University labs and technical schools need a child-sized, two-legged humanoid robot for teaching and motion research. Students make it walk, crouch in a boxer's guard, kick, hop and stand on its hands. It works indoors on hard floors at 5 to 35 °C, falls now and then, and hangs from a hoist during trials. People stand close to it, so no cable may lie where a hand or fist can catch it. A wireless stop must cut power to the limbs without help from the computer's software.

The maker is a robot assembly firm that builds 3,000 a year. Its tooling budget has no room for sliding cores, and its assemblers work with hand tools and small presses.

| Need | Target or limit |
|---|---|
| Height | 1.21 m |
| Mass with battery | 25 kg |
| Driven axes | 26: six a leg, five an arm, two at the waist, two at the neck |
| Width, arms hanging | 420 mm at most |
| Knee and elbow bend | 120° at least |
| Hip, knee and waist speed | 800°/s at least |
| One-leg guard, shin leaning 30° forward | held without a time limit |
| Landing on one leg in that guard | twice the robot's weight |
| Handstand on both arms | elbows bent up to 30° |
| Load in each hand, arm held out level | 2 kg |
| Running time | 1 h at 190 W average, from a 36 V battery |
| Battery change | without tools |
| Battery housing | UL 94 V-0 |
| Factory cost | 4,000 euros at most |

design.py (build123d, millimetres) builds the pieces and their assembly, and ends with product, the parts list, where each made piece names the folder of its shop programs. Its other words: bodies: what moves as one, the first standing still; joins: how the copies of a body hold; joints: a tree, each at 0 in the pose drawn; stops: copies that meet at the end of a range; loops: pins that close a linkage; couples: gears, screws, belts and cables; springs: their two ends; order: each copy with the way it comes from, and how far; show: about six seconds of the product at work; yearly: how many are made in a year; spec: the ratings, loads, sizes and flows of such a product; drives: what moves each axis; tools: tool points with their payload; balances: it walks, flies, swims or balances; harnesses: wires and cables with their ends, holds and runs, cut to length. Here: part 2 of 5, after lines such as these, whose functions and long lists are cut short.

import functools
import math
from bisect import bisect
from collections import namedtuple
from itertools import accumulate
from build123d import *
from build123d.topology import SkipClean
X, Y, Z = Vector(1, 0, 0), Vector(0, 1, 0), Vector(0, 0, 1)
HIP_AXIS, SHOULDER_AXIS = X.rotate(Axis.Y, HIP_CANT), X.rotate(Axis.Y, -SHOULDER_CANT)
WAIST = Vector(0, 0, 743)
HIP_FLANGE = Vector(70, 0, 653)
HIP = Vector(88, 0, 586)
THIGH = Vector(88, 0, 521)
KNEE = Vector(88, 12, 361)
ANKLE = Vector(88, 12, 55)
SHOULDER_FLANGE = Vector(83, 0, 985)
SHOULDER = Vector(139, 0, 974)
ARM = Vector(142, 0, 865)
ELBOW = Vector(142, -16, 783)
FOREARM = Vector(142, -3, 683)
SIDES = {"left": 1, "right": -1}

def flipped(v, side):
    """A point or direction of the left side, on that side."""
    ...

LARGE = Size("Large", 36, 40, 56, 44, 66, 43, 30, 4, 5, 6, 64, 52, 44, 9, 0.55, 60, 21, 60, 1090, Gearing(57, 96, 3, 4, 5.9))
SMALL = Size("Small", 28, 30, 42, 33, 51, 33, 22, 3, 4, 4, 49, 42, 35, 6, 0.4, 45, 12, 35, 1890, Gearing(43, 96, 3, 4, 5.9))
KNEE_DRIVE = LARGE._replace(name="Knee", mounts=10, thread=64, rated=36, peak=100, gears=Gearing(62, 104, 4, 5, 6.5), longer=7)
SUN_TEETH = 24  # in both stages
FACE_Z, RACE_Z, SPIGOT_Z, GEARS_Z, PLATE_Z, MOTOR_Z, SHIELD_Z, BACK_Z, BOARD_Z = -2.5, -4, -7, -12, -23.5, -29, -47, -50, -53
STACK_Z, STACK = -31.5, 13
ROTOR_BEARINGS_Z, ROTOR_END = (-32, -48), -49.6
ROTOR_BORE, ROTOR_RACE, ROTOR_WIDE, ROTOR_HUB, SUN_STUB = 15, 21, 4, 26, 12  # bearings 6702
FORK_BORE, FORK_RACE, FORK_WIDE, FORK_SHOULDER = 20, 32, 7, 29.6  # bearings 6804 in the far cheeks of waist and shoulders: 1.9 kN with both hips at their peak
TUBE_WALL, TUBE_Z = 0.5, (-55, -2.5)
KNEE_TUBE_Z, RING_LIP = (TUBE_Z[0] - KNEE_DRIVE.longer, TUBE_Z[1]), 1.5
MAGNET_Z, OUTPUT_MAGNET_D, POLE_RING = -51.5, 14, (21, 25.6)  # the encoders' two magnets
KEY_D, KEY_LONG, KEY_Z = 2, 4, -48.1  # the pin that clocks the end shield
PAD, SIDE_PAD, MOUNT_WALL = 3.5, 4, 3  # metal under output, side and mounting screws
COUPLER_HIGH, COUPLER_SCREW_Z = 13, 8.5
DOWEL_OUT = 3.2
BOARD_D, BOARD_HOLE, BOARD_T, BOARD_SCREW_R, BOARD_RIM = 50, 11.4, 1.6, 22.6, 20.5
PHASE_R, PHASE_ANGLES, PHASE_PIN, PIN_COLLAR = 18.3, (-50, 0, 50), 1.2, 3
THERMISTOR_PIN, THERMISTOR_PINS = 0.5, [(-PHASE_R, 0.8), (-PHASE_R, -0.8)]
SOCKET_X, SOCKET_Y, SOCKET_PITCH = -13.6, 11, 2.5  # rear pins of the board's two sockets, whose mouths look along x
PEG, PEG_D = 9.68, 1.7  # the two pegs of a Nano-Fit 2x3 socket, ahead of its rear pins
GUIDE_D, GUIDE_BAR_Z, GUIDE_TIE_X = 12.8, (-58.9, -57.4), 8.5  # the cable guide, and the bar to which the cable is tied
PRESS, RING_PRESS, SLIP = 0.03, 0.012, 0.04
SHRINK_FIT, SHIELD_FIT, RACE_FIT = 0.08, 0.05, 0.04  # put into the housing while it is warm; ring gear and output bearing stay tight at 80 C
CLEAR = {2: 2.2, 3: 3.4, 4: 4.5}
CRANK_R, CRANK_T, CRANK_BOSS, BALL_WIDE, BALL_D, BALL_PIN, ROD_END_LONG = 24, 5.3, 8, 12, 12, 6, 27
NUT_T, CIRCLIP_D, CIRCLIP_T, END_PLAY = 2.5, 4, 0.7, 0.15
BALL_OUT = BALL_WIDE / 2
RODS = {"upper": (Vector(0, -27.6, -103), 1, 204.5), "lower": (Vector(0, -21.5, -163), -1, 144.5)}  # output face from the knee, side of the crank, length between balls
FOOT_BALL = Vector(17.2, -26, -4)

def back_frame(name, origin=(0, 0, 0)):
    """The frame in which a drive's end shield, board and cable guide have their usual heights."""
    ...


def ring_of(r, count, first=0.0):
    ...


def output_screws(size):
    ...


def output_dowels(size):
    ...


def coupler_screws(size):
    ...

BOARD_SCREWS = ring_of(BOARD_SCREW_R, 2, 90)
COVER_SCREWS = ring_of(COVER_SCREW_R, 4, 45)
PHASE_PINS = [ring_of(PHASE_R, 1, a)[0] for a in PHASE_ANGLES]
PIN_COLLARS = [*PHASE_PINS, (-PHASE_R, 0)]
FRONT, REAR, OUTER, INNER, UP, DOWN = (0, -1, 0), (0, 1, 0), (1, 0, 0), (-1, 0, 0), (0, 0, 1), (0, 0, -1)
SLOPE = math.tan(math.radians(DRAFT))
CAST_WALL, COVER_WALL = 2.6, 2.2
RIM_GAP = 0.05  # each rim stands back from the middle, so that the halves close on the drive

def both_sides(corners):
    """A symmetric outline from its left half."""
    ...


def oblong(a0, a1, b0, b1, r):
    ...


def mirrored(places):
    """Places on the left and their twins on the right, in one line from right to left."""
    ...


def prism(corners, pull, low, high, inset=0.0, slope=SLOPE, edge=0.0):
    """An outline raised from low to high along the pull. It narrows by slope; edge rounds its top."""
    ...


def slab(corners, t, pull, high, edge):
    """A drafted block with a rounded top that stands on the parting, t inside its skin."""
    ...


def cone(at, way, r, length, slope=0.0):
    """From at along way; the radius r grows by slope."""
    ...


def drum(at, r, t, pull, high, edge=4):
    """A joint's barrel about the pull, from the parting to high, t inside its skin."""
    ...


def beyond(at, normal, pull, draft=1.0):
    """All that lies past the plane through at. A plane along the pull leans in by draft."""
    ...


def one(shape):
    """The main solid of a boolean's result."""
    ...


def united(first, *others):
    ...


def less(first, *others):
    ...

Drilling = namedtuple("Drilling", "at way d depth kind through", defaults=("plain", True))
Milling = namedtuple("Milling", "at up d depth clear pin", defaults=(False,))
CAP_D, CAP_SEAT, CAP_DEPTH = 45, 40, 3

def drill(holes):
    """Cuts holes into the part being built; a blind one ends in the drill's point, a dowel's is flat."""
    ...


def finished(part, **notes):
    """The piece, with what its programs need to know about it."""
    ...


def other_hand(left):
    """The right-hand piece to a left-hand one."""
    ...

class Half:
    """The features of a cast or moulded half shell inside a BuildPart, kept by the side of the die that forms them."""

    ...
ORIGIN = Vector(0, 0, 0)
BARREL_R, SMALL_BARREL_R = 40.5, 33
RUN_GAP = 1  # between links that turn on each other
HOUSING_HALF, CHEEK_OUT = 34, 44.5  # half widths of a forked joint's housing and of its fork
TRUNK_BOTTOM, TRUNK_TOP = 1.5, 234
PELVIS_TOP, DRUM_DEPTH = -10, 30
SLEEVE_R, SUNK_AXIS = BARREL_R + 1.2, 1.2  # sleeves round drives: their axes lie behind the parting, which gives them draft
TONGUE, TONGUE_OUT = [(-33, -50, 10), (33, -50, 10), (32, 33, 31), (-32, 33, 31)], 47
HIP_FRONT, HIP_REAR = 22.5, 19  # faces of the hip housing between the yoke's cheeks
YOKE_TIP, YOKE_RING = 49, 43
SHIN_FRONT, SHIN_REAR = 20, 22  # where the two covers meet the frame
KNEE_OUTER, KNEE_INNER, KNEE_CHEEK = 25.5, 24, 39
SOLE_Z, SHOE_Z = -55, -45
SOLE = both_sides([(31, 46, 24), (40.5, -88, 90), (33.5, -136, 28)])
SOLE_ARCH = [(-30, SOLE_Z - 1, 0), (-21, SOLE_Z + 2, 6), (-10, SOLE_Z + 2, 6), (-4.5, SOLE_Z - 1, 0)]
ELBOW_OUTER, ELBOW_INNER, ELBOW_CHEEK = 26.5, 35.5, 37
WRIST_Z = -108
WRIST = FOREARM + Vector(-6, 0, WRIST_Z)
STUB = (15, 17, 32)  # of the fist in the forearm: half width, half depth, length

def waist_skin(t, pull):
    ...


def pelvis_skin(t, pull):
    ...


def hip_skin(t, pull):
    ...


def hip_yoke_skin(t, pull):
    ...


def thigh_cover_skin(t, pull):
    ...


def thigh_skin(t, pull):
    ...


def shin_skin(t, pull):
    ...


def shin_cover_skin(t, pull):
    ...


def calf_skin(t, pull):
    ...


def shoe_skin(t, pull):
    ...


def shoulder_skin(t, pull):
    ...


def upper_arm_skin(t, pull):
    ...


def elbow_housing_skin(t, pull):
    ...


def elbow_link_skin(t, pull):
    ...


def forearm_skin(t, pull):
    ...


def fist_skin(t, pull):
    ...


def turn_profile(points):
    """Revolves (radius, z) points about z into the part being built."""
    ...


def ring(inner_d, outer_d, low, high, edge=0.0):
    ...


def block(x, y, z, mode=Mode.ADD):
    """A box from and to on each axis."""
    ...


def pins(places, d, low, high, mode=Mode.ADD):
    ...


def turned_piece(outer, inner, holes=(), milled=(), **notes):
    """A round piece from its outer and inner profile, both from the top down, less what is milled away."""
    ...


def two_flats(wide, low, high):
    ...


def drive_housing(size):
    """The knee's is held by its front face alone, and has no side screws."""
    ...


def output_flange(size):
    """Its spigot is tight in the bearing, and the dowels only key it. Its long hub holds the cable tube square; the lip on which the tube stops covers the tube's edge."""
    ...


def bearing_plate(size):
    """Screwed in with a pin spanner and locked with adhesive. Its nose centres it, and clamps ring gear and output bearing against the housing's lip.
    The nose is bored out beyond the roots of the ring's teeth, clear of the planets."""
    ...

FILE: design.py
def end_shield(size):
    """A notch in its rim takes the housing's pin."""
    r, seat, z = size.stator / 2 + 0.6 + SHIELD_FIT / 2, (ROTOR_RACE - RING_PRESS) / 2, ROTOR_BEARINGS_Z[1]
    rim, recess, notch = r - 0.6 if size is LARGE else BOARD_D / 2, POLE_RING[1] / 2 + 0.6, KEY_LONG - size.r
    outer = [(12.3, z + ROTOR_WIDE), (12.3, SHIELD_Z), (r - 0.2, SHIELD_Z), (r, SHIELD_Z - 0.2), (r, BACK_Z), (rim, BACK_Z), (rim, BOARD_Z)]
    inner = [(seat + 0.3, z + ROTOR_WIDE), (seat, z + ROTOR_WIDE - 0.3), (seat, z - 0.2), (9.7, z - 0.2), (9.7, ROTOR_END + 0.4), (recess, ROTOR_END + 0.4), (recess, BACK_Z), (BOARD_RIM, BACK_Z), (BOARD_RIM, BOARD_Z)]
    holes = [Drilling((x, y, BOARD_Z), UP, 2, 6.5, "tap") for x, y in BOARD_SCREWS] + [Drilling((x, y, SHIELD_Z), DOWN, PIN_COLLAR, 3.5) for x, y in PIN_COLLARS]
    holes += [Drilling((x, y, BOARD_Z), UP, 3, 6.5, "tap") for x, y in COVER_SCREWS if size is LARGE]
    with BuildPart() as slot:
        with BuildSketch(Plane.XY.offset(SHIELD_Z + 1)), Locations((notch - 3, 0)):
            SlotCenterToCenter(6, KEY_D + SLIP)
        extrude(amount=KEY_Z - KEY_D / 2 - 0.3 - SHIELD_Z - 1)
    return turned_piece(outer, inner, holes, [slot.part], notch=(notch, KEY_D + SLIP, SHIELD_Z, slot.part.bounding_box().min.Z))


def coupler(size):
    """A boss on the output that the two halves of the next link close round; its flats carry the torque."""
    r, cup, pilot, head = size.coupler / 2, size.circle / 2 - size.screw - 1, (size.flange + SLIP) / 2, 1.5 * size.screw + 1.5
    outer = [(r - 0.5, COUPLER_HIGH), (r, COUPLER_HIGH - 0.5), (r, -1.5), (r - 0.5, -2)]
    inner = [(cup + 0.3, COUPLER_HIGH), (cup - 0.3, COUPLER_HIGH - 0.6), (cup - 0.3, PAD), (6.5, PAD - 0.8), (6.5, 0), (pilot, 0), (pilot, -1.7), (pilot + 0.3, -2)]
    holes = [Drilling((x, y, PAD), DOWN, CLEAR[size.screw], PAD + 0.6) for x, y in output_screws(size)]
    holes += [Drilling((x, y, 0), UP, size.dowel, DOWEL_OUT + 0.3, "dowel", False) for x, y in output_dowels(size)]
    holes += [Drilling((hand * size.flats / 2, y, COUPLER_SCREW_Z), (-hand, 0, 0), 4, 9, "tap", False) for hand in (1, -1) for y in coupler_screws(size)]
    heads = [cone((x, y, PAD), Z, head / 2, COUPLER_HIGH) for x, y in output_screws(size)]
    return turned_piece(outer, inner, holes, [*two_flats(size.flats, 0.5, COUPLER_HIGH + 1), *heads], flats=(size.flats, 0.5), counterbores=(head, PAD, output_screws(size)))


def rotor_shaft(longer=0):
    j, hub, front, back, end = (ROTOR_BORE + RING_PRESS / 2) / 2, ROTOR_HUB / 2 - 0.02, ROTOR_BEARINGS_Z[0], ROTOR_BEARINGS_Z[1] + ROTOR_WIDE - longer, ROTOR_END - longer
    outer = [(j - 0.3, -27.5), (j, -27.8), (j, front), (8.4, front), (8.4, front - 1), (hub - 0.3, front - 1), (hub, front - 1.3), (hub, back + 1.3), (hub - 0.3, back + 1),
             (8.4, back + 1), (8.4, back), (j, back), (j, end + 0.3), (j - 0.3, end)]
    free, tight = SUN_STUB / 2 + 0.1, (SUN_STUB - PRESS) / 2  # the sun is tight in the hub only, not under the bearing
    return turned_piece(outer, [(free + 0.3, -27.5), (free, -27.8), (free, front - 1), (tight, front - 1.3), (tight, end)])


def make_rotor_shaft():
    return rotor_shaft()


def cable_guide(size):
    """The cable tube's rear bearing, which the tube centres while it is bonded into the board. Its round mouth keeps the wires off tube and board."""
    spigot, r, run, throat = BOARD_HOLE / 2 - 0.15, GUIDE_D / 2, size.tube / 2 + 0.1, size.tube / 2 - TUBE_WALL - 0.05
    seat, (top, under), mouth = BOARD_Z - BOARD_T, GUIDE_BAR_Z, 1.4
    with BuildPart() as part:
        with BuildSketch(Plane.XZ):
            with BuildLine():
                Polyline((throat + mouth, under - mouth), (r - 0.05, under - mouth), (r, under), (r - 0.05, seat), (spigot, seat), (spigot - 0.03, BOARD_Z), (spigot - 0.25, BOARD_Z + 0.5), (run + 0.25, BOARD_Z + 0.5),
                         (run, BOARD_Z), (run, TUBE_Z[0] - 0.5), (throat + 0.03, TUBE_Z[0] - 0.5), (throat, under))
                TangentArc((throat + mouth, under - mouth), (throat, under), tangent=(-1, 0))
            make_face()
        revolve(axis=Axis.Z)
        add(prism(oblong(r - 0.7, GUIDE_TIE_X + 2.5, -1.6, 1.6, 0.8), DOWN, -under, -top, edge=0.6))
    return part.part


def make_driver_board():
    """Its top faces away from the motor."""
    with BuildPart() as part:
        ring(BOARD_HOLE, BOARD_D, 0, BOARD_T)
        pins(BOARD_SCREWS, CLEAR[2], 0, BOARD_T, Mode.SUBTRACT)
        pins([(SOCKET_X + PEG, y + aside) for y in (SOCKET_Y, -SOCKET_Y) for aside in (SOCKET_PITCH, -SOCKET_PITCH)], PEG_D, 0, BOARD_T, Mode.SUBTRACT)
        pins(PHASE_PINS, PHASE_PIN + 0.2, 0, BOARD_T, Mode.SUBTRACT)
        pins(THERMISTOR_PINS, THERMISTOR_PIN + 0.3, 0, BOARD_T, Mode.SUBTRACT)
    return part.part


def plain_ring(inner_d, outer_d, low, high):
    with BuildPart() as part:
        ring(inner_d, outer_d, low, high)
    return part.part


def planet_carrier(size):
    """Both carriers with their planets, and two dowels that pass through the flange into the link. Gears are drawn to their pitch circles"""
    sun, rim, hub, bore = size.module * SUN_TEETH / 2, size.module * size.gears.teeth / 2, (size.bore + RING_PRESS) / 2, size.tube / 2 + 1.7
    planets, between = ring_of((sun + rim) / 2, size.gears.planets, 45 if size is KNEE_DRIVE else 30), GEARS_Z - 1.8 - size.gears.face
    with BuildPart() as part:
        turn_profile([(bore, SPIGOT_Z), (hub, SPIGOT_Z), (hub, GEARS_Z), (hub + 2, GEARS_Z), (hub + 2, GEARS_Z - 1.5), (bore, GEARS_Z - 1.5)])
        pins(output_dowels(size), size.dowel - SLIP, SPIGOT_Z - 1, DOWEL_OUT)
        chamfer(part.edges().group_by(Axis.Z)[-1], 0.3)
        pins(planets, size.gears.pin, PLATE_Z + 1, GEARS_Z - 1)
        pins(planets, rim - sun - 0.4, between, GEARS_Z - 1.8)
        pins(planets, rim - sun - 0.4, PLATE_Z, between - 1)
        pins(output_screws(size), size.screw, GEARS_Z - 1.6, SPIGOT_Z, Mode.SUBTRACT)
    return part.part


def sun_gear(size):
    bore, pitch, end = size.tube / 2 + 0.3, size.module * SUN_TEETH / 2, -42 - size.longer
    with BuildPart() as part:
        turn_profile([(bore, GEARS_Z - 1.8), (pitch, GEARS_Z - 1.8), (pitch, -26.5), (7, -26.5), (7, -27.5), (SUN_STUB / 2, -27.5), (SUN_STUB / 2, end), (bore, end)])
    return part.part


def stator(size):
    """Lamination stack, end windings, and a terminal ring with solder pins for the phases and the thermistor. The pins' collars clock it in the end shield."""
    a, b, back = size.gap / 2, size.stator / 2 - 0.02, STACK_Z - STACK - size.longer
    tips = BOARD_Z - BOARD_T - 0.4 - size.longer
    with BuildPart() as part:
        turn_profile([(a, STACK_Z), (a + 1.5, STACK_Z + 2), (b - 2.5, STACK_Z + 2), (b - 1.2, STACK_Z), (b, STACK_Z), (b, back), (b - 1.2, back), (b - 2.5, back - 2),
                      (PHASE_R - 1.2, back - 2), (PHASE_R - 1.2, back - 1), (a + 1, back - 1), (a, back)])
        pins(PIN_COLLARS, PIN_COLLAR - 0.15, BACK_Z - size.longer, back - 1.5)
        pins(PHASE_PINS, PHASE_PIN, tips, back - 1.5)
        pins(THERMISTOR_PINS, THERMISTOR_PIN, tips, back - 1.5)
    return part.part


def inner_ring(bore, race, low, high, face):
    """A bearing's inner ring with its rollers and seals, which stand back from the faces."""
    a, b, c = bore / 2, bore / 2 + face, race / 2 - 0.02
    with BuildPart() as part:
        turn_profile([(a, low), (b, low), (c, low + 0.6), (c, high - 0.6), (b, high), (a, high)])
    return part.part


def make_large_drive_housing():
    return drive_housing(LARGE)


def make_small_drive_housing():
    return drive_housing(SMALL)


def make_large_output_flange():
    return output_flange(LARGE)


def make_small_output_flange():
    return output_flange(SMALL)


def make_large_bearing_plate():
    return bearing_plate(LARGE)


def make_small_bearing_plate():
    return bearing_plate(SMALL)


def make_large_end_shield():
    return end_shield(LARGE)


def make_small_end_shield():
    return end_shield(SMALL)


def make_large_coupler():
    return coupler(LARGE)


def make_small_coupler():
    return coupler(SMALL)


def make_large_planet_carrier():
    return planet_carrier(LARGE)


def make_small_planet_carrier():
    return planet_carrier(SMALL)


def make_large_sun_gear():
    return sun_gear(LARGE)


def make_small_sun_gear():
    return sun_gear(SMALL)


def make_large_cable_tube():
    return plain_ring(LARGE.tube - 2 * TUBE_WALL, LARGE.tube, *TUBE_Z)


def make_small_cable_tube():
    return plain_ring(SMALL.tube - 2 * TUBE_WALL, SMALL.tube, *TUBE_Z)


def make_large_cable_guide():
    return cable_guide(LARGE)


def make_small_cable_guide():
    return cable_guide(SMALL)


def make_large_stator():
    return stator(LARGE)


def make_small_stator():
    return stator(SMALL)


def make_large_rotor():
    return plain_ring(ROTOR_HUB, LARGE.gap - 0.7, STACK_Z - STACK, STACK_Z)


def make_small_rotor():
    return plain_ring(ROTOR_HUB, SMALL.gap - 0.7, STACK_Z - STACK, STACK_Z)


def make_large_ring_gear():
    return plain_ring(LARGE.module * LARGE.gears.teeth, LARGE.gears.ring, PLATE_Z, GEARS_Z)


def make_small_ring_gear():
    return plain_ring(SMALL.module * SMALL.gears.teeth, SMALL.gears.ring, PLATE_Z, GEARS_Z)


def make_knee_drive_housing():
    return drive_housing(KNEE_DRIVE)


def make_knee_bearing_plate():
    return bearing_plate(KNEE_DRIVE)


def make_knee_rotor_shaft():
    return rotor_shaft(KNEE_DRIVE.longer)


def make_knee_cable_tube():
    return plain_ring(KNEE_DRIVE.tube - 2 * TUBE_WALL, KNEE_DRIVE.tube, *KNEE_TUBE_Z)


def make_knee_stator():
    return stator(KNEE_DRIVE)


def make_knee_rotor():
    return plain_ring(ROTOR_HUB, KNEE_DRIVE.gap - 0.7, STACK_Z - STACK - KNEE_DRIVE.longer, STACK_Z)


def make_knee_planet_carrier():
    return planet_carrier(KNEE_DRIVE)


def make_knee_sun_gear():
    return sun_gear(KNEE_DRIVE)


def make_knee_ring_gear():
    """Its teeth lie outside the output bearing; a lip ahead of them clamps the bearing's outer ring."""
    lip, pitch, r = KNEE_DRIVE.race / 2 - 2, KNEE_DRIVE.module * KNEE_DRIVE.gears.teeth / 2, KNEE_DRIVE.gears.ring / 2
    with BuildPart() as part:
        turn_profile([(lip, GEARS_Z), (r, GEARS_Z), (r, PLATE_Z), (pitch, PLATE_Z), (pitch, GEARS_Z - RING_LIP), (lip, GEARS_Z - RING_LIP)])
    return part.part


def make_large_bearing_outer_ring():
    return plain_ring(LARGE.race - 5, LARGE.race, GEARS_Z, RACE_Z)


def make_small_bearing_outer_ring():
    return plain_ring(SMALL.race - 5, SMALL.race, GEARS_Z, RACE_Z)


def make_large_bearing_inner_ring():
    return inner_ring(LARGE.bore, LARGE.race - 5, GEARS_Z, RACE_Z, 2)


def make_small_bearing_inner_ring():
    return inner_ring(SMALL.bore, SMALL.race - 5, GEARS_Z, RACE_Z, 2)


def make_rotor_bearing_outer_ring():
    return plain_ring(ROTOR_RACE - 2, ROTOR_RACE, 0, ROTOR_WIDE)


def make_rotor_bearing_inner_ring():
    return inner_ring(ROTOR_BORE, ROTOR_RACE - 2, 0, ROTOR_WIDE, 1)


def make_fork_bearing_outer_ring():
    return plain_ring(FORK_RACE - 4, FORK_RACE, 0, FORK_WIDE)


def make_fork_bearing_inner_ring():
    return inner_ring(FORK_BORE, FORK_RACE - 4, 0, FORK_WIDE, 1.8)


def make_rotor_encoder_magnet():
    """A ring of many poles on a steel hub: its field has died away at the output's sensor."""
    bore, (inner, outer), seat = (ROTOR_BORE + SLIP) / 2, (d / 2 for d in POLE_RING), ROTOR_BEARINGS_Z[1]
    with BuildPart() as part:
        turn_profile([(bore, seat), (8.3, seat), (8.3, ROTOR_END), (outer, ROTOR_END), (outer, MAGNET_Z), (inner, MAGNET_Z), (inner, ROTOR_END - 0.5), (bore, ROTOR_END - 0.5)])
    return part.part


def make_large_output_magnet():
    return plain_ring(LARGE.tube + SLIP, OUTPUT_MAGNET_D, MAGNET_Z, BACK_Z)


def make_small_output_magnet():
    return plain_ring(SMALL.tube + SLIP, OUTPUT_MAGNET_D, MAGNET_Z, BACK_Z)


def make_key_pin():
    with BuildPart() as part:
        ring(0, KEY_D + RING_PRESS, 0, KEY_LONG, 0.2)
    return part.part


# ---------------------------------------------------------------- Arms
SEAM = 0.6  # from a drive's output face to the edge of each link
SHOULDER_TIES = [(-26, 35), (-38, -21)]
UPPER_ARM_TIES = [(-27, -49.5), (32.5, -49.5)]
ELBOW_TIES = [(-15, -34), (17, -34)]
FOREARM_TIES = [(-17, -56), (17, -56)]
FIST_TIES = [(-8.5, -72), (8.5, -72), (0, -20)]
WRIST_SCREW_Z, WRIST_COLLARS, FIST_HOLE_Z = 11, (2, 26), -48
FORK_FLOOR = -42


def shoulder(pull):
    half = Half(shoulder_skin, pull, SHOULDER)
    half.trim(SHOULDER_FLANGE - SHOULDER + SHOULDER_AXIS * RUN_GAP, -SHOULDER_AXIS)
    half.grip("shoulder pitch", 33.5)
    half.ties(SHOULDER_TIES, heads=pull == REAR)
    half.buttress(SHOULDER_TIES[1], (0.26, 0, -0.97))
    half.cross_drill(UP, [(x, 12 * pull[1]) for x in (-12, 22)])
    half.reliefs.append(cone(-half.way * 2, pull, LARGE.r + 1.2, 30.3 if pull == FRONT else 22, -0.75 * SLOPE))
    return half


@functools.cache
def make_left_shoulder_front():
    with BuildPart() as part:
        half = shoulder(FRONT)
        half.seat("shoulder roll")
        return half.finish(part)


@functools.cache
def make_left_shoulder_rear():
    with BuildPart() as part:
        half = shoulder(REAR)
        half.trunnion()
        half.buttress(SHOULDER_TIES[0], Z)
        half.buttress(SHOULDER_TIES[1], (-0.5, 0, -0.87))
        return half.finish(part)


def upper_arm(pull):
    """One cheek of the shoulder's fork, and the sleeve round the shoulder yaw drive."""
    half = Half(upper_arm_skin, pull, SHOULDER)
    half.trim(ARM - SHOULDER + Z * SEAM, -Z)
    half.notch(oblong(-60, 60, FORK_FLOOR - 0.5, 60, 3), HOUSING_HALF + RUN_GAP)
    half.cradle("shoulder yaw")
    half.ties(UPPER_ARM_TIES, heads=pull == REAR)
    for place, toward in zip(UPPER_ARM_TIES, (-X, X)):
        half.buttress(place, toward)
    half.cross_drill(OUTER, [(12 * pull[1], -60)])
    return half


@functools.cache
def make_left_upper_arm_front():
    with BuildPart() as part:
        half = upper_arm(FRONT)
        half.cap_seat(-Y * CHEEK_OUT)
        half.hub("shoulder roll")
        return half.finish(part)


@functools.cache
def make_left_upper_arm_rear():
    with BuildPart() as part:
        half = upper_arm(REAR)
        half.boss(Y * (CHEEK_OUT - CAP_DEPTH - 3.2), CAP_D + 1)
        floor = Y * (CHEEK_OUT - CAP_DEPTH)  # of the groove round the bearing that takes the cap's skirt
        half.outside.append(less(cone(floor, Y, CAP_SEAT / 2, 6, 2 * SLOPE), cone(floor - Y, Y, CAP_SEAT / 2 - 1.8, 8, -2 * SLOPE)))
        half.bearing_seat(CHEEK_OUT + 1)
        half.buttress(UPPER_ARM_TIES[0], (-0.8, 0, 0.6))
        return half.finish(part)


def elbow_housing(pull):
    half = Half(elbow_housing_skin, pull, ARM)
    half.trim(-Z * SEAM, Z)
    half.grip("shoulder yaw")
    half.ties(ELBOW_TIES, heads=pull == INNER)
    half.cross_drill(FRONT, [(12 * pull[0], -44)], 3)
    half.cross_drill(REAR, [(12 * pull[0], -92)], 3)
    return half


@functools.cache
def make_left_elbow_housing_outer():
    with BuildPart() as part:
        half = elbow_housing(OUTER)
        half.seat("elbow")
        return half.finish(part)


ELBOW_CAP_D, ELBOW_CAP_SEAT = 61, 54


@functools.cache
def make_left_elbow_housing_inner():
    with BuildPart() as part:
        half = elbow_housing(INNER)
        half.recess(half.level(ELBOW - ARM, ELBOW_INNER - 4), ELBOW_CAP_SEAT - 1.2)
        half.rounds.append(Milling(half.level(ELBOW - ARM, ELBOW_INNER - 3.2), half.way, ELBOW_CAP_SEAT, 4, 50))
        return half.finish(part)


def elbow_link(pull):
    half = Half(elbow_link_skin, pull, ELBOW)
    half.trim(FOREARM - ELBOW + Z * SEAM, -Z)
    half.cradle("forearm roll")
    half.notch(ELBOW_SWEEP, ELBOW_OUTER + RUN_GAP if pull == OUTER else 45, SLOPE / 2)
    return half


ELBOW_SWEEP = [(-70, 60, 3), (-70, -49, 3), (-18, -49, 3), (-10, -35.5, 8), (21, -35.5, 30), (37, -22, 8), (70, -22, 3), (70, 60, 3)]
# The cheek is solid from its hub to the sleeve, and ribs run on to the saddle: it carries a handstand
ELBOW_RIBS = [([(-21, -9, 3), (22, -9, 3), (28, -42, 3), (-17, -42, 3)], ELBOW_OUTER + 1.3), *((oblong(y, y + 5, -59, -38, 1), ELBOW_OUTER + 1.5) for y in (-9.5, 10.5, 20))]


@functools.cache
def make_left_elbow_link_outer():
    with BuildPart() as part:
        half = elbow_link(OUTER)
        half.hub("elbow", 44)
        for corners, low in ELBOW_RIBS:
            half.pad(corners, low)
        half.cap_seat(X * ELBOW_CHEEK)
        return half.finish(part)


@functools.cache
def make_left_elbow_link_inner():
    with BuildPart() as part:
        half = elbow_link(INNER)
        half.cross_drill(FRONT, [(-20, -62)])
        return half.finish(part)


WRIST_HALF = STUB[0] - 0.5  # half the width over the screw pads of the fist's stub


def forearm(pull):
    half = Half(forearm_skin, pull, FOREARM, cast=False)
    half.trim(-Z * SEAM, Z)
    half.trim(Z * WRIST_Z, -Z)
    half.grip("forearm roll")
    half.ties(FOREARM_TIES, heads=pull == INNER)
    half.seams([mirrored([(35, WRIST_Z + 18)])], -0.4, 0.8, 0.5)  # the cuff
    half.well(half.spot(0, WRIST_Z + WRIST_SCREW_Z, WRIST_HALF + 3), pad=3)
    for z in (*WRIST_COLLARS, STUB[2] + 0.8):  # two collars fit the fist's stub, and a punch drives its end against the third rib
        half.rib(Z * (WRIST_Z + z), Z)
    half.reliefs.append(prism(oblong(-STUB[1] - 0.2, STUB[1] + 0.2, WRIST_Z - 3, WRIST_Z + STUB[2] + 0.15, 0), pull, -1, STUB[0] + 0.05, slope=SLOPE / 3.5) & forearm_skin(CAST_WALL + 0.4, pull))
    return half


def make_forearm_outer():
    with BuildPart() as part:
        return forearm(OUTER).finish(part)


def make_forearm_inner():
    with BuildPart() as part:
        return forearm(INNER).finish(part)


def fist(pull):
    """A closed hand: grooves part the four fingers, which curl round an opening. Its ribbed stub is clamped and screwed into the wrist."""
    half = Half(fist_skin, pull, wall=4, cast=False)
    half.trim(Z * STUB[2], Z, 0.6)
    for z in WRIST_COLLARS:
        half.rib(Z * z, Z, thick=2.6)
    half.reliefs.append(cone((0, -60, FIST_HOLE_Z), Y, 9 if pull == OUTER else 12, 120))
    half.ties(FIST_TIES, heads=pull == INNER)
    pad = half.spot(0, WRIST_SCREW_Z, WRIST_HALF + (FOREARM - WRIST).dot(half.way))
    half.boss(pad - half.way * 7.5, 7)
    half.recess(pad, 11)
    half.outside.append(cone(pad - half.way * 8, half.way, 1.05, 9, SLOPE / 3))
    half.seams([[(-45, z), (45, z)] for z in ((-27, -59) if pull == OUTER else (-27,))], -0.4, 1, 0.8)  # cuff and knuckles
    knuckles = fist_skin(1.5, pull)
    for y in (-17, 0, 17):
        half.outside.append(less(prism(oblong(y - 0.8, y + 0.8, -100, -62 if pull == OUTER else -42, 0), pull, -0.4, 60, slope=-SLOPE / 2), knuckles))
    return half


@functools.cache
def make_left_fist_back():
    with BuildPart() as part:
        return fist(OUTER).finish(part)


@functools.cache
def make_left_fist_palm():
    with BuildPart() as part:
        return fist(INNER).finish(part)


# ---------------------------------------------------------------- Legs
HIP_TIES = [(28, 37), (19.5, 67)]
YOKE_TIES = [(-35, -49.6), (35, -49.6)]
THIGH_TIES = [(20, -78), (-26, -84), (-24, -128)]
THIGH_COVER_SCREWS = [(12, -68, 38), (2, -92, 33.5)]  # y, z, height of the boss
SHIN_TIES = [(1, -58), (3, -203), (1, -272.4), (2, -238)]
SHIN_COVER_SCREWS = [(-20, -60), (20, -60), (3.5, -195.5)]
CALF_SCREWS = [(x, z) for x in (-12, 12) for z in (-69, -198)]
HIP_WINDOW = oblong(0, 13, 53, 61.5, 3)
RING_Y, BUSH_WALL = (20, 27), 1.5
HIP_COVER_Y, HIP_CAP_Y = 28.6, 42
HIP_COVER = [(-37, -37, 36.5), (37, -37, 36.5), (37, 20, 30), (17, 38, 4), (17, 64, 7), (-5, 64, 7), (-6, 40, 4), (-37, 25, 30)]
KNEE_CAP = [(-39.5, -39.5, 39), (39.5, -39.5, 39), (39.5, 24, 34), (8, 45, 14), (-22, 45, 14), (-39.5, 16, 34)]
KNEE_CAP_RIDGE = oblong(-15, 1, -14, 32, 7.5)  # over the cable
KNEE_CAP_HIGH = 19 + KNEE_DRIVE.longer
KNEE_DISC_SCREWS, KNEE_HORN_X = ring_of(28, 4, 45), (25.5, 38.5)
KNEE_SWEEP = [(-80, 60, 3), (-80, -24, 3), (-38, -24, 4), (-18, -43, 30), (8, -43, 6), (20, -50, 6), (80, -50, 3), (80, 60, 3)]
# The one cheek carries the whole robot: it is full but for two flutes from its hub to the calf, where ribs run on
KNEE_RIBS = [(both_sides([(15, -7, 2), (33, -27, 2), (23, -52, 2)]), KNEE_OUTER + 1.3), (oblong(-16, 15, -74, -45, 2), 32.9),
             *((oblong(*y, -71, -47, 1), KNEE_OUTER + 1.5) for y in ((-7.6, -2), (13, 19.6)))]
KNEE_FLUTES, KNEE_FLUTE_FLOOR = [[(hand * y, z, 1) for y, z in ((9.8, -53), (12.2, -53), (12.6, -41), (23, -28), (16.5, -19.5), (9.8, -22.4))] for hand in (1, -1)], 31.3
FORK_PLAY = 0.25
FORK_HALF, TRUNNION_D, CROSS_D, CROSS_FLATS, ROLL_PIN = 12.5, 10, 24, 19, 8
GUARD_TOP, GUARD_TILT, GUARD_HIGH = Vector(0, -39.3, -201.5), 5, 6


def hip_housing(pull):
    half = Half(hip_skin, pull, HIP)
    half.trim(HIP_FLANGE - HIP + HIP_AXIS * 1.5, -HIP_AXIS)
    half.grip("hip pitch", 36)
    half.ties(HIP_TIES, heads=pull == REAR)
    half.buttress(HIP_TIES[0], X)
    half.cross_drill(OUTER, [(8 * pull[1], 48)], 4)
    half.reliefs.append(cone(-half.way * 2, pull, LARGE.r + 1.1, 19.3 if pull == FRONT else 18, -SLOPE))
    return half


@functools.cache
def make_left_hip_front():
    with BuildPart() as part:
        half = hip_housing(FRONT)
        half.seat("hip roll")
        half.notch([(-21, 49.5, 1), (-10.4, 44.2, 1), (-5.5, 55.5, 1)], HIP_FRONT + 0.7)  # clears the coupler's corner
        return half.finish(part)


@functools.cache
def make_left_hip_rear():
    with BuildPart() as part:
        half = hip_housing(REAR)
        half.recess(Y * (HIP_REAR - 4), 2 * LARGE.r - 1.2)
        half.rounds.append(Milling(Y * (HIP_REAR + 0.5), -Y, 2 * (LARGE.r + SLIP), 4, 68))
        half.window(HIP_WINDOW, 12)
        return half.finish(part)


def drive_cover(skin, pull, name, origin, base):
    """A lid over a drive's board, screwed to its end shield, with a channel for the cable."""
    half, frame = Half(skin, pull, origin, COVER_WALL, base, cast=False), back_frame(name, origin)
    for x, y in COVER_SCREWS:
        half.well(frame.from_local_coords((x, y, BOARD_Z - 3)), pad=3)
    return half


@functools.cache
def make_left_hip_cover():
    with BuildPart() as part:
        skin = lambda t, pull: Pos(Y * HIP_COVER_Y) * slab(HIP_COVER, t, pull, 17, 5)
        return drive_cover(skin, REAR, "hip roll", HIP, HIP_COVER_Y).finish(part)

def hip_yoke(pull):
    half = Half(hip_yoke_skin, pull, HIP, 3.3 if pull == FRONT else CAST_WALL)
    half.trim(THIGH - HIP + Z * SEAM, -Z)
    half.grip("hip yaw", near=(2, 4))
    half.ties(YOKE_TIES, heads=pull == REAR)
    half.notch(oblong(-60, 60, FORK_FLOOR - 0.5, 70, 3), HIP_FRONT + RUN_GAP if pull == FRONT else RING_Y[0])
    return half


@functools.cache
def make_left_hip_yoke_front():
    with BuildPart() as part:
        half = hip_yoke(FRONT)
        half.hub("hip roll")
        half.recess(-Y * HIP_CAP_Y, CAP_D + 0.6)
        half.cap_seat(-Y * HIP_CAP_Y)
        return half.finish(part)


@functools.cache
def make_left_hip_yoke_rear():
    """Its ring runs on a bush round the back of the hip roll drive."""
    with BuildPart() as part:
        half = hip_yoke(REAR)
        half.added.append(cone(Y * (RING_Y[0] - 0.5), Y, YOKE_RING, RING_Y[1] - RING_Y[0] + 1.5, -SLOPE))
        half.boss(Y * (RING_Y[0] - 1), 2 * YOKE_RING + 2)
        half.outside.append(united(prism(oblong(-70, 70, -28, 70, 3), REAR, RING_Y[1], 50, slope=-SLOPE), cone(Y * RING_Y[1], Y, YOKE_RING - 2, 23, SLOPE)))
        half.outside.append(less(prism(oblong(-60, 60, 20, 70, 3), REAR, 10, 40, slope=-SLOPE), cone(Y * 5, Y, YOKE_RING + 0.3, 50, -SLOPE)))
        half.recess(Y * (RING_Y[0] - 2), 2 * (LARGE.r + BUSH_WALL) - 1.6)
        half.rounds.append(Milling(Y * (RING_Y[1] + 0.5), -Y, 2 * (LARGE.r + BUSH_WALL), 8, 70))
        return half.finish(part)


def thigh_frame(pull):
    half = Half(thigh_skin, pull, THIGH)
    half.trim(-Z * 3, Z)
    half.cradle("hip yaw")
    half.ties(THIGH_TIES, heads=pull == INNER)
    half.cross_drill(FRONT, [(8 * pull[0], -180)], 3)
    for y, z, high in THIGH_COVER_SCREWS:
        half.added.append(cone(half.spot(y, z, high - 4), half.way, 3.6, 4, -SLOPE))
        half.boss(half.spot(y, z, high - 7), 7.4)
        half.holes.append(Drilling(half.spot(y, z, high), -half.way, 3, 7.5, "tap"))
    return half


@functools.cache
def make_left_thigh_frame_outer():
    with BuildPart() as part:
        half = thigh_frame(OUTER)
        half.seat("knee")
        return half.finish(part)


@functools.cache
def make_left_thigh_frame_inner():
    knee = KNEE - THIGH
    with BuildPart() as part:
        half = thigh_frame(INNER)
        half.recess(half.level(knee, KNEE_INNER - 5), 2 * LARGE.r - 1.2)
        half.rounds.append(Milling(half.level(knee, KNEE_INNER + 0.5), X, 2 * (LARGE.r + SLIP), 5, 68))
        half.window(oblong(knee.Y - 16, knee.Y + 2, knee.Z + 30, knee.Z + 42.5, 2), 15)
        return half.finish(part)


def thigh_cover(pull):
    half = Half(thigh_cover_skin, pull, THIGH, COVER_WALL, cast=False)
    half.trim(-Z * SEAM, Z)
    half.window([(-70, -126, 3), (-24, -126, 10), (0, -107, 20), (70, -71, 3), (70, -170, 3), (-70, -170, 3)], -3)
    half.notch(oblong(40, 55, -4.5, 5, 1), 8)
    half.cross_drill(REAR, [(12, -32)], 3)
    for y, z, high in THIGH_COVER_SCREWS:
        half.well(half.spot(y, z, high + 2), pad=2)
    return half


@functools.cache
def make_thigh_cover_left():
    """On the left of either thigh."""
    with BuildPart() as part:
        return thigh_cover(OUTER).finish(part)


def make_thigh_cover_right():
    return other_hand(make_thigh_cover_left())


@functools.cache
def make_left_knee_cap():
    with BuildPart() as part:
        skin = lambda t, pull: Pos(-X * KNEE_INNER) * united(slab(KNEE_CAP, t, pull, KNEE_CAP_HIGH, 11), slab(KNEE_CAP_RIDGE, t, pull, KNEE_CAP_HIGH + 1.8, 3.2))
        return drive_cover(skin, INNER, "knee", KNEE, KNEE_INNER + 1.5).finish(part)


KNEE_DISC_T, KNEE_DISC_SEAT = 4, 3  # the screws lie in counterbores


def make_knee_disc():
    with BuildPart() as part:
        turn_profile([(0, 0), (BARREL_R - 1, 0), (BARREL_R - 1.3, 1.2), (BARREL_R - 4, 3), (BARREL_R - 8, KNEE_DISC_T), (0, KNEE_DISC_T)])
        drill([Drilling((x, y, KNEE_DISC_SEAT), DOWN, CLEAR[3], 5, "sunk") for x, y in KNEE_DISC_SCREWS])
        add([cone((x, y, KNEE_DISC_SEAT), Z, 3.7, 2, 2 * SLOPE) for x, y in KNEE_DISC_SCREWS], mode=Mode.SUBTRACT)
    return part.part


def shin(pull):
    """A side of the calf with the saddles of both ankle drives, half the strut, and one cheek of the ankle fork."""
    half, ankle = Half(shin_skin, pull, KNEE), ANKLE - KNEE
    half.window([(-90, -38, 2), (-90, -262, 2), (-16.8, -262, 2), (-16.8, -229, 20), (-SHIN_FRONT, -213, 20), (-SHIN_FRONT, -38, 2)], -3, slope=SLOPE / 3)
    half.window(oblong(SHIN_REAR, 90, -280, -38, 2), -3, slope=SLOPE / 3)
    half.notch(KNEE_SWEEP, KNEE_OUTER + RUN_GAP if pull == OUTER else 45, SLOPE / 2)
    half.outside.append(less(prism(oblong(-90, -SHIN_FRONT - 1, -45, 0, 2), pull, -3, 60, slope=-SLOPE), cone(-half.way * 5, half.way, BARREL_R + 2, 70, -SLOPE)))
    for rod, (face, _, _) in RODS.items():
        half.cradle(f"{rod} ankle", saddles=(), milled_to=face.Y + 4.2 - SHIN_REAR)
    for y in (-15.5, 15.5):
        half.rib((0, y, -131), Y, 69.5)
    half.pad(oblong(-15.5, -8, face.Z - 5.5, face.Z + 5.5, 1), SMALL.r - 1.2)  # joins the lower drive's screw pad to the front saddle
    half.notch(oblong(10, 27, -78, -63, 1), 4.5)  # for the cable
    half.ties(SHIN_TIES, heads=pull == INNER)
    for y, screws in ((-SHIN_FRONT, SHIN_COVER_SCREWS), (SHIN_REAR, CALF_SCREWS)):
        inward = -Y * math.copysign(1, y)
        for x, z in (screw for screw in screws if screw[0] * half.way.X > 0):
            half.rib(half.spot(y, z) + inward * 2.4, Z, 3.8, 7.2)
            half.holes.append(Drilling(Vector(x, y, z), inward, 3, 8.6, "tap"))
    for low, high in ((-67, -46), (-216, -199.5)):
        half.rib((0, SHIN_REAR + 1, (low + high) / 2), Y, (high - low) / 2, 6)
    half.notch(oblong(-30, 30, ankle.Z - 30, ankle.Z + 28, 3), FORK_HALF)
    half.pad(oblong(-20, 20, ankle.Z - 15, ankle.Z + 30, 2), FORK_HALF - 1)
    half.pad(oblong(-24, 24, ankle.Z + 26, ankle.Z + 60, 2), 14.6)
    half.rib(ankle + Z * 29.5, Z, 22, 3.6)
    half.added.append(cone(half.level(ankle, FORK_HALF + 2), half.way, TRUNNION_D / 2 + 3.7, 5.3, -SLOPE))  # a ring round the pivot
    half.holes.append(Drilling(half.level(ankle, FORK_HALF), half.way, TRUNNION_D + 2, 8, "ream"))
    half.holes.append(Drilling(half.level(ankle + Z * 14, FORK_HALF), half.way, 2.5, 8))
    return half


@functools.cache
def make_left_shin_outer():
    with BuildPart() as part:
        half = shin(OUTER)
        half.hub("knee", 53)
        for corners, low in KNEE_RIBS:
            half.pad(corners, low)
        half.reliefs += [prism(corners, OUTER, KNEE_OUTER, KNEE_FLUTE_FLOOR, slope=2 * SLOPE) for corners in KNEE_FLUTES]
        for y, z in KNEE_DISC_SCREWS:
            half.boss(half.spot(y, z, KNEE_CHEEK - 7), 7)
            half.holes.append(Drilling(half.spot(y, z, KNEE_CHEEK), -X, 3, 7.5, "tap", z > 0))
        return half.finish(part)


@functools.cache
def make_left_shin_inner():
    with BuildPart() as part:
        return shin(INNER).finish(part)


def guard_place():
    return Pos(GUARD_TOP) * Rot(GUARD_TILT, 0, 0)


@functools.cache
def make_left_shin_cover():
    with BuildPart() as part:
        half = Half(shin_cover_skin, FRONT, KNEE, COVER_WALL, SHIN_FRONT + 2 * RIM_GAP, cast=False)
        half.trim(Z * -212, -Z)
        half.window([(-60, -34, 2), (-20, -22, 3), (-12, -40, 4), (12, -40, 4), (20, -20, 3), (KNEE_HORN_X[0] + 0.6, -20, 3), (KNEE_HORN_X[0] + 0.6, 8, 20), (KNEE_HORN_X[1] - 5, 28, 3), (60, 28, 2),
                     (60, 60, 2), (-60, 60, 2)], SHIN_FRONT - 3)
        horn = prism(oblong(*KNEE_HORN_X, -33, 32, 0), FRONT, SHIN_FRONT + 2, 50, slope=SLOPE / 2)  # wraps the front of the knee's cheek
        half.added.append(less(one(horn & cone(ORIGIN, X, BARREL_R + 2.6 + COVER_WALL, 60)), cone(ORIGIN, X, BARREL_R + 1, 60), shin_cover_skin(1.2, FRONT)))
        half.reliefs.append(cone(-X * 60, X, BARREL_R + 2.6, 120))
        half.seams([mirrored([(13, -180), (21, -148), (35, -132)])], 30)
        for x, z in SHIN_COVER_SCREWS:
            half.well(half.spot(x, z, SHIN_FRONT + 3), pad=3)
        half.inside.append(guard_place() * prism(oblong(-9, 9, -14, -1, 2), FRONT, GUARD_HIGH + 0.05, 20, slope=-0.2))
        return half.finish(part)


def make_calf_cover():
    with BuildPart() as part:
        half = Half(calf_skin, REAR, KNEE, 2, SHIN_REAR + 2 * RIM_GAP, cast=False)
        for x, z in CALF_SCREWS:
            half.well(half.spot(x, z, SHIN_REAR + 3), pad=3)
        return half.finish(part)


def make_rod_guard():
    with BuildPart() as part:
        skin = lambda t, pull: slab(both_sides([(18, 0, 6), (16, -62, 7)]), t, pull, GUARD_HIGH, 4.5)
        half = Half(skin, FRONT, wall=COVER_WALL, cast=False)
        half.pierce([(0, -28)], 2, 3)
        return half.finish(part)


def crank_forging():
    """Hub, arm and the eye for the pin, with stock on the back."""
    arm = prism(CRANK, UP, -FORGE_STOCK, CRANK_T, slope=FORGE_SLOPE, edge=1)
    eye = cone((CRANK_R, 0, CRANK_BOSS), -Z, CRANK_EYE / 2, CRANK_BOSS - CRANK_T + 1.5, FORGE_SLOPE)
    return united(arm, eye.fillet(0.8, eye.faces().sort_by(Axis.Z)[-1].edges()))


def make_ankle_crank():
    holes = [Drilling((x, y, CRANK_T), DOWN, CLEAR[3], CRANK_T + 0.6, "sunk") for x, y in output_screws(SMALL)]
    holes += [Drilling((x, y, 0), UP, SMALL.dowel, CRANK_T + 0.6, "dowel") for x, y in output_dowels(SMALL)] + [Drilling((CRANK_R, 0, 0), UP, PIN_SEAT, CRANK_BOSS + 0.6, "dowel")]
    with BuildPart() as part:
        add(crank_forging())
        split(bisect_by=Plane.XY)
        drill(holes)
    return finished(part, holes=holes)


CRANK = [(-16.8, -16.8, 16.3), (5, -16.8, 16.3), (CRANK_R + 9, -7.5, 8.9), (CRANK_R + 9, 7.5, 8.9), (5, 16.8, 16.3), (-16.8, 16.8, 16.3)]
CRANK_EYE, FORGE_STOCK, FORGE_SLOPE = 15, 1, math.tan(math.radians(5))
PIN_SEAT, PIN_PRESS, PIN_FILLET = 8, 0.02, 0.3  # the press leaves 340 MPa in the eye
ROD_D, ROD_THREAD, ROD_ENGAGED = 7, 13, 8
PIN_HEAD, PIN_TIP = (10, 1.2), 1.3
CRANK_GROOVE, SHAFT_GROOVE = CRANK_BOSS + BALL_WIDE + END_PLAY, FOOT_BALL.X + BALL_OUT + END_PLAY  # where the circlips' grooves begin
GROOVE_WIDE = CIRCLIP_T + 0.1


def ball_journal(groove):
    """The profile of a ball pin's free end, from its tip."""
    r, tip = (BALL_PIN - PRESS) / 2, groove + GROOVE_WIDE + PIN_TIP
    return [(r - 0.4, tip), (r, tip - 0.4)]


def ball_pin(outer, grooves):
    return turned_piece(outer, [], milled=[plain_ring(CIRCLIP_D, 2 * BALL_PIN, z, z + GROOVE_WIDE) for z in grooves], grooves=grooves)


def make_crank_pin():
    """Pressed into the crank from behind, up to its head. The ball sits against the shoulder of its seat"""
    r, seat, (head, high) = (BALL_PIN - PRESS) / 2, (PIN_SEAT + PIN_PRESS) / 2, PIN_HEAD
    pin = ball_pin([*ball_journal(CRANK_GROOVE), (r, CRANK_BOSS), (seat - 0.15, CRANK_BOSS), (seat, CRANK_BOSS - 0.4), (seat, 0), (head / 2, 0), (head / 2, 0.3 - high), (head / 2 - 0.3, -high)], [CRANK_GROOVE])
    with BuildPart() as part:
        add(pin)
        fillet(part.edges().filter_by(GeomType.CIRCLE).filter_by_position(Axis.Z, CRANK_BOSS - 0.1, CRANK_BOSS + 0.1).sort_by(SortBy.RADIUS)[0], PIN_FILLET)
    return finished(part, **pin.notes)


def make_foot_shaft():
    """It runs through the foot's post and carries both lower balls."""
    top = ball_journal(SHAFT_GROOVE)
    return ball_pin([*top, *((r, -z) for r, z in top[::-1])], [SHAFT_GROOVE, -SHAFT_GROOVE - GROOVE_WIDE])


def push_rod(rod):
    """The rod ends are set to length and square to each other, and held so by lock nuts."""
    end = RODS[rod][2] / 2 - ROD_END_LONG + ROD_ENGAGED - ROD_THREAD
    top = [(1.9, end + ROD_THREAD), (2.5, end + ROD_THREAD - 0.6), (2.5, end), (ROD_D / 2, end)]
    return turned_piece([*top, *((r, -z) for r, z in top[::-1])], [])


def make_upper_push_rod():
    return push_rod("upper")


def make_lower_push_rod():
    return push_rod("lower")


def make_ankle_cross():
    """The pitch trunnions lie along z, the roll bore along x."""
    shoulder = FORK_HALF - FORK_PLAY
    top = [(TRUNNION_D / 2 - 0.5, 19), (TRUNNION_D / 2, 18.5), (TRUNNION_D / 2, shoulder), (CROSS_D / 2 - 1, shoulder), (CROSS_D / 2, shoulder - 1)]
    return turned_piece([*top, *((r, -z) for r, z in top[::-1])], [], [Drilling((CROSS_FLATS / 2, 0, 0), INNER, ROLL_PIN + 2, CROSS_FLATS + 1, "ream")],
                        two_flats(CROSS_FLATS, -FORK_HALF, FORK_HALF), flats=(CROSS_FLATS, -FORK_HALF))


FOOT_PLATE = both_sides([(22, 35, 14), (26, -20, 20), (30, -90, 20), (24, -120, 14)])
PLATE_TOP, LUG_FLOOR, POST_FLOOR = SHOE_Z + 4, -15, -14
SHOE_SCREWS = [(-19, -88), (19, -88), (-11, 29.5), (11, 29.5)]
LUG_GAP, LUG_BACK, POST_HALF = CROSS_FLATS / 2 + 0.1, 17.6, FOOT_BALL.X - BALL_OUT
KEEPER, KEEPER_D, KEEPER_T = Vector(0, LUG_BACK, -6.8), 9, 0.8  # a screwed washer that overlaps the roll pin's end


def foot_forging():
    """Plate, spine, the rear lug of the roll pin and the post for the rod ends."""
    plate = prism(FOOT_PLATE, UP, SHOE_Z, PLATE_TOP, slope=2 * SLOPE)
    spine = less(prism(oblong(-3.5, 3.5, -112, 14, 3), UP, SHOE_Z + 1, -17, slope=1.5 * SLOPE), beyond((0, -52, -17), (0, -0.37, 1), UP))
    lug = prism(oblong(-11, 11, LUG_GAP - 3.4, 20, 3.5), UP, SHOE_Z + 1.5, 8, slope=1.5 * SLOPE)
    post = less(prism(oblong(-POST_HALF - 3.2, POST_HALF + 3.2, -36, 3.4 - LUG_GAP, 3.5), UP, SHOE_Z + 2, 7.5, slope=1.5 * SLOPE), beyond((0, -18, 7.5), (0, -0.5, 1), UP),
                *(beyond((x * POST_HALF, 0, 1.5), (x, 0, 1), UP) for x in (1, -1)))
    return united(plate, spine, less(lug, *(beyond((x * 4, 0, 8), (x, 0, 1), UP) for x in (1, -1))), post)


def make_foot_plate():
    holes = [Drilling((0, LUG_BACK, 0), FRONT, ROLL_PIN, 37, "ream", False), Drilling((POST_HALF, FOOT_BALL.Y, FOOT_BALL.Z), INNER, BALL_PIN, 2 * POST_HALF + 0.5, "ream")]
    holes += [Drilling(KEEPER, FRONT, 3, LUG_BACK - LUG_GAP + 0.5, "tap")] + [Drilling((x, y, SHOE_Z), UP, CLEAR[3], 4.6) for x, y in SHOE_SCREWS]
    with BuildPart() as part:
        add(foot_forging())
        for y in ((-LUG_GAP, LUG_GAP), (LUG_BACK, 30)):
            block((-20, 20), y, (LUG_FLOOR, 20), Mode.SUBTRACT)
        for x in (POST_HALF, -POST_HALF - 12):
            block((x, x + 12), (-45, 0), (POST_FLOOR, 20), Mode.SUBTRACT)
        drill(holes)
    return finished(part, holes=holes)


def heel_counter(grow=0.0):
    """Where the sole rises round the heel."""
    return Solid.extrude(Face(Wire.make_polygon([(-50, -22 - grow, SHOE_Z - 0.1), (-50, -6 - grow, SHOE_Z + 9 + grow), (-50, 60, SHOE_Z + 7 + grow), (-50, 60, SHOE_Z - 0.1)])), X * 100)


def toe_cap(grow=0.0):
    """Where the sole rises at the toe."""
    return prism(both_sides([(21, SHOE_Z - 0.1, 0), (16, SHOE_Z + 3.5, 0)]), FRONT, 122, 140, -grow, 0)


def make_shoe():
    with BuildPart() as part:
        half = Half(shoe_skin, UP, ANKLE, COVER_WALL, SHOE_Z + 0.2, cast=False)
        half.window(both_sides([(15, 23, 6), (26, 0, 12), (27, -44, 8), (20, -56, 8)]), -30, 10)
        half.outside.append(cone((-60, 0, 12), X, 35, 120))
        half.reliefs.append(less(heel_counter(0.3), *(cone((x, y, SHOE_Z + 2), Z, 3.15, 12) for x, y in SHOE_SCREWS[2:])))
        half.reliefs.append(toe_cap(0.3))
        for x, y in SHOE_SCREWS:
            half.post(Vector(x, y, PLATE_TOP), 9)
        return half.finish(part)


def make_sole():
    with BuildPart() as part:
        add(prism(SOLE, DOWN, -SHOE_Z, -SOLE_Z, slope=0.15, edge=2.5))
        add([beyond((0, -112, SOLE_Z), (0, -0.2, -1), DOWN), beyond((0, 32, SOLE_Z), (0, 0.3, -1), DOWN)], mode=Mode.SUBTRACT)
        add([less(one(shoe_skin(0, UP) & rise), shoe_skin(3, UP)) for rise in (heel_counter(), toe_cap())], clean=False)
        add(prism(SOLE_ARCH, OUTER, -50, 50, slope=0), mode=Mode.SUBTRACT, clean=False)
        add([prism(oblong(-24, 24, y - 2, y + 2, 1.5), DOWN, -SOLE_Z - 3, -SOLE_Z + 1, slope=-0.2) for y in (-104, -72, -58, -44, -30, -16, -2, 12)], mode=Mode.SUBTRACT, clean=False)  # tread
        add([cone((x, y, SHOE_Z + 0.01), -Z, 3.4, 12, SLOPE) for x, y in SHOE_SCREWS], mode=Mode.SUBTRACT, clean=False)
    return finished(part)


@functools.cache
def make_joint_cap():
    """A shallow dome with a skirt that is bonded into a cheek."""
    r, skirt = CAP_D / 2, CAP_SEAT / 2 - 0.1
    with BuildPart() as part:
        with BuildSketch(Plane.XZ):
            with BuildLine():
                Polyline((0, 3), (0, 0), (skirt - 1.4, 0), (skirt - 1.3, -2.7), (skirt - 0.3, -2.7), (skirt, -2.2), (skirt, 0), (r, 0), (r - 0.2, 1.1))
                TangentArc((0, 3), (r - 0.2, 1.1), tangent=(1, 0))
            make_face()
        revolve(axis=Axis.Z)
    return part.part


def pierced_cap(places, d):
    with BuildPart() as part:
        add(make_joint_cap())
        add([cone((x, y, -0.01), Z, d / 2, 4, SLOPE) for x, y in places], mode=Mode.SUBTRACT)
    return part.part


def make_waist_cap():
    return pierced_cap(ring_of(LARGE.circle / 2, 6, 30), 6)


def make_hip_cap():
    return pierced_cap(output_screws(LARGE)[1::3], 3.5)


def make_elbow_cap():
    r, skirt = ELBOW_CAP_D / 2, ELBOW_CAP_SEAT / 2 - 0.1
    with BuildPart() as part:
        turn_profile([(0, 4.9), (skirt - 3.6, 4.4), (skirt - 1.4, 2), (skirt - 1.2, -2.5), (skirt - 0.3, -2.5), (skirt, -2), (skirt, 0), (r, 0), (r - 0.5, 1.8), (r - 2.4, 4.4), (r - 6, 6.4), (0, 7)])
    return part.part


# ---------------------------------------------------------------- Pelvis and waist
PELVIS_TIES = [(-48, -33), (0, -114), (48, -33)]
PELVIS_VENT = [(27, -55, 2), (38, -44, 2), (46, -52, 2), (38, -65, 2)]
PELVIS_SEAMS, PELVIS_HOLES = [mirrored([(27, -8)]), mirrored([(17, -59), (29, -73), (17, -112)])], [(0, 23), *mirrored([(19, -72), (16, -87)])]
WAIST_TIES = [(-33, 27), (33, 27)]
DRUM_R, WAIST_CAP_Y = 46, TONGUE_OUT - 0.5


def pelvis(pull):
    """Closes round both hip pitch drives; its tongue is one cheek of the waist's fork."""
    half = Half(pelvis_skin, pull, WAIST)
    for side in SIDES:
        half.trim(flipped(HIP_FLANGE - WAIST - HIP_AXIS * 5.5, side), flipped(HIP_AXIS, side))
        half.cradle("hip pitch", side, (-7, -42))
    half.notch([(-43.5, -43.5, 43), (43.5, -43.5, 43), (43.5, 60, 3), (-43.5, 60, 3)], HOUSING_HALF + RUN_GAP)
    half.ties(PELVIS_TIES, heads=pull == REAR)
    return half


def make_pelvis_front():
    with BuildPart() as part:
        half = pelvis(FRONT)
        half.bearing_seat(TONGUE_OUT - CAST_WALL - 0.2)
        half.seams(PELVIS_SEAMS, 40)
        half.pierce(PELVIS_HOLES, 43.5)
        for hand in (1, -1):
            half.window([(hand * x, z, r) for x, z, r in PELVIS_VENT], 42)
        return half.finish(part)


def make_pelvis_rear():
    with BuildPart() as part:
        half = pelvis(REAR)
        half.rib(half.spot(*PELVIS_TIES[1]) - Z * 9, X, 5, 2.4)  # ties the lowest well to the floor
        half.hub("waist roll")
        half.recess(Y * WAIST_CAP_Y, CAP_D + 0.6)
        half.cap_seat(Y * WAIST_CAP_Y)
        return half.finish(part)


def hip_drum():
    """Half the bumper round a hip pitch drive, in that drive's frame. Its ribs are bonded to the pelvis's sleeve."""
    foot = Vector(-SUNK_AXIS, 0, -DRUM_DEPTH - 2)
    half = Half(lambda t, pull: Rot(0, 1, 0) * drum(foot, DRUM_R + SUNK_AXIS, t, UP, 0.9 - foot.Z, 9), OUTER, wall=COVER_WALL, base=0.2, cast=False)
    half.trim(Z * (0.4 - DRUM_DEPTH), -Z.rotate(Axis.Y, 1))
    for y in (-32, -16, 16, 32):
        half.rib((0, y, -15), Y, 30, 1.2)
    half.reliefs += [cone((-SUNK_AXIS, 0, -5), -Z, SLEEVE_R + 0.1, DRUM_DEPTH), Rot(0, 1, 0) * cone((-0.5, 0, -6), Z, LARGE.r + 1.3, 4.4), cone((-0.5, 0, -5), Z, LARGE.coupler / 2 + 1.3, 8)]
    return half


def make_hip_drum_front():
    with BuildPart() as part:
        half = hip_drum()
        half.window(oblong(-10, 10, -25, -12.5, 2), 41)
        return half.finish(part)


def make_hip_drum_rear():
    with BuildPart() as part:
        return hip_drum().finish(part)


def waist_block(pull):
    half = Half(waist_skin, pull, WAIST)
    half.grip("waist yaw")
    half.ties(WAIST_TIES, heads=pull == REAR)
    for place, toward in zip(WAIST_TIES, (-X, X)):
        half.buttress(place, toward)
    return half


def make_waist_block_front():
    with BuildPart() as part:
        half = waist_block(FRONT)
        half.trunnion()
        return half.finish(part)


def make_waist_block_rear():
    with BuildPart() as part:
        half = waist_block(REAR)
        half.seat("waist roll")
        return half.finish(part)


# ---------------------------------------------------------------- Torso, about the waist flange
FRAME = both_sides([(43, 34, 8), (66, 68, 8), (66, 138, 8), (46, 150, 8), (43, 216.5, 6)])
FRAME_HALF, STANDOFF_Y = 42, 46
NECK_COLUMN, NECK_COLUMN_Y = oblong(-14, 14, 195, 262, 4), 12.5
FRAME_TIES = [(-44, 57), (44, 57), (0, 162), (0, 256.5)]
NECK_POST_SCREWS = [(0, 236), (0, 246)]
EYE, EYE_POST = Vector(54, 6.5, TRUNK_TOP), 6.5
BATTERY_Z, BATTERY_X, BATTERY_SIDE, BATTERY_TOP, BATTERY_WALL = 104, (-61, 63, 81), 38, 31.5, 1.8
BATTERY, BUTTON = oblong(-BATTERY_SIDE, BATTERY_SIDE, -BATTERY_TOP, BATTERY_TOP, 4.5), Vector(74.6, -17, 7)
BUTTON_D, BUTTON_STEM = 12, (9, 3)
BATTERY_SLOPE = SLOPE / 3.5
# The latch slides up in the battery's lid. Its barb catches behind the frame's wall, its tongue rests in a rebate of the case
LATCH_Y, LATCH_HALF, LATCH_X, LATCH_TOP, LATCH_TRAVEL = 13, 8, (74.8, 78.95), 2.5, 2.7
LATCH = [(LATCH_X[1], LATCH_TOP), (LATCH_X[1], -5), (77.2, -5), (77.2, -14), (LATCH_X[1], -17), (LATCH_X[1], -30.8), (78.2, -31.6), (62.3, -31.6), (62.3, -34.1), (61.3, -34.1), (57.5, -31.4),
         (57.5, -30.45), (54, -30.42), (54, -29.2), (LATCH_X[0] - 1, -29.2), (LATCH_X[0], -28.2), (LATCH_X[0], LATCH_TOP)]
LATCH_GUARD_X, LATCH_GUARD_Z = (52.2, 73.7), (-29.45, -24.8)  # a hood between the latch's tongue and the cells
CELL_D, CELL_LONG, CELL_PITCH, FIRST_CELL = 18.5, 65.3, (18.6, 16.2), (-48.9, 1.5)  # sleeved 18650 cells at their largest
PACK_SIDE, PACK_TOP = 33.4, CELL_PITCH[1] + CELL_D / 2
CELL_PAD, CELL_PAD_X, CELL_PAD_T, CELL_BED_T = (80, 42, 4), 7, 3, 7  # foam on all four sides keeps the cells 1.5 or more from the tub's walls
DOCK_KEY = (8, (10.4, 13), 1.5)  # length, place across, half height: a battery that is upside down stops on it before the blades touch
SPRING_D, SPRING_WIRE, SPRING_FITTED, SPRING_FREE, SPRING_COILS = 3.2, 0.35, 11.8, 16, 12
SPRING_FOOT = Vector(sum(LATCH_X) / 2, LATCH_Y, LATCH_TOP)
DOCK_HALF, CONTACT_HALF, BLADE, BLADE_X, BLADE_Y = (12, 9), (9.5, 6.5), (16, 1.5, 10), BATTERY_X[0] - 1.4, (-4.5, 4.5)
POWER_BOARD, POWER_BOARD_X, POWER_BOARD_Z, POWER_BOARD_SCREWS = (84, 56), 4, 103, [(x, y) for x in (-38, 38) for y in (-24, 24)]
CHAIN_SOCKETS = {"LEFT_ARM": (-5, 1, 8), "RIGHT_ARM": (8, 1, 8), "LEFT_LEG": (-8, -1, 12), "RIGHT_LEG": (5, -1, 12)}  # place on the power board, the way it looks, fuse in A
CHAIN_PINS, MAIN_AMPS, MAIN_FUSE, COMPUTER_FUSE, NECK_FUSE = 15.2, 30, 35, 2.5, 3
LINK_NETS = ["+12V", "GND", *(f"{chain}_{line}" for chain in CHAIN_SOCKETS for line in "AB"), "HEARTBEAT", "STOPPED", "V_SENSE", "SERVO_BUS"]
NECK_NETS, STOP_NETS = ["GND", "VNECK", "SERVO_BUS"], ["VSTOP", "GND", "ALIVE", "RUN"]
RECEIVER, RECEIVER_AT = (22, 13, 5), Vector(-29, FRAME_HALF, 47)
COMPUTER_Z, COMPUTER_SCREWS = 178, [(x, y) for x in (-28, 28) for y in (-22, 25)]
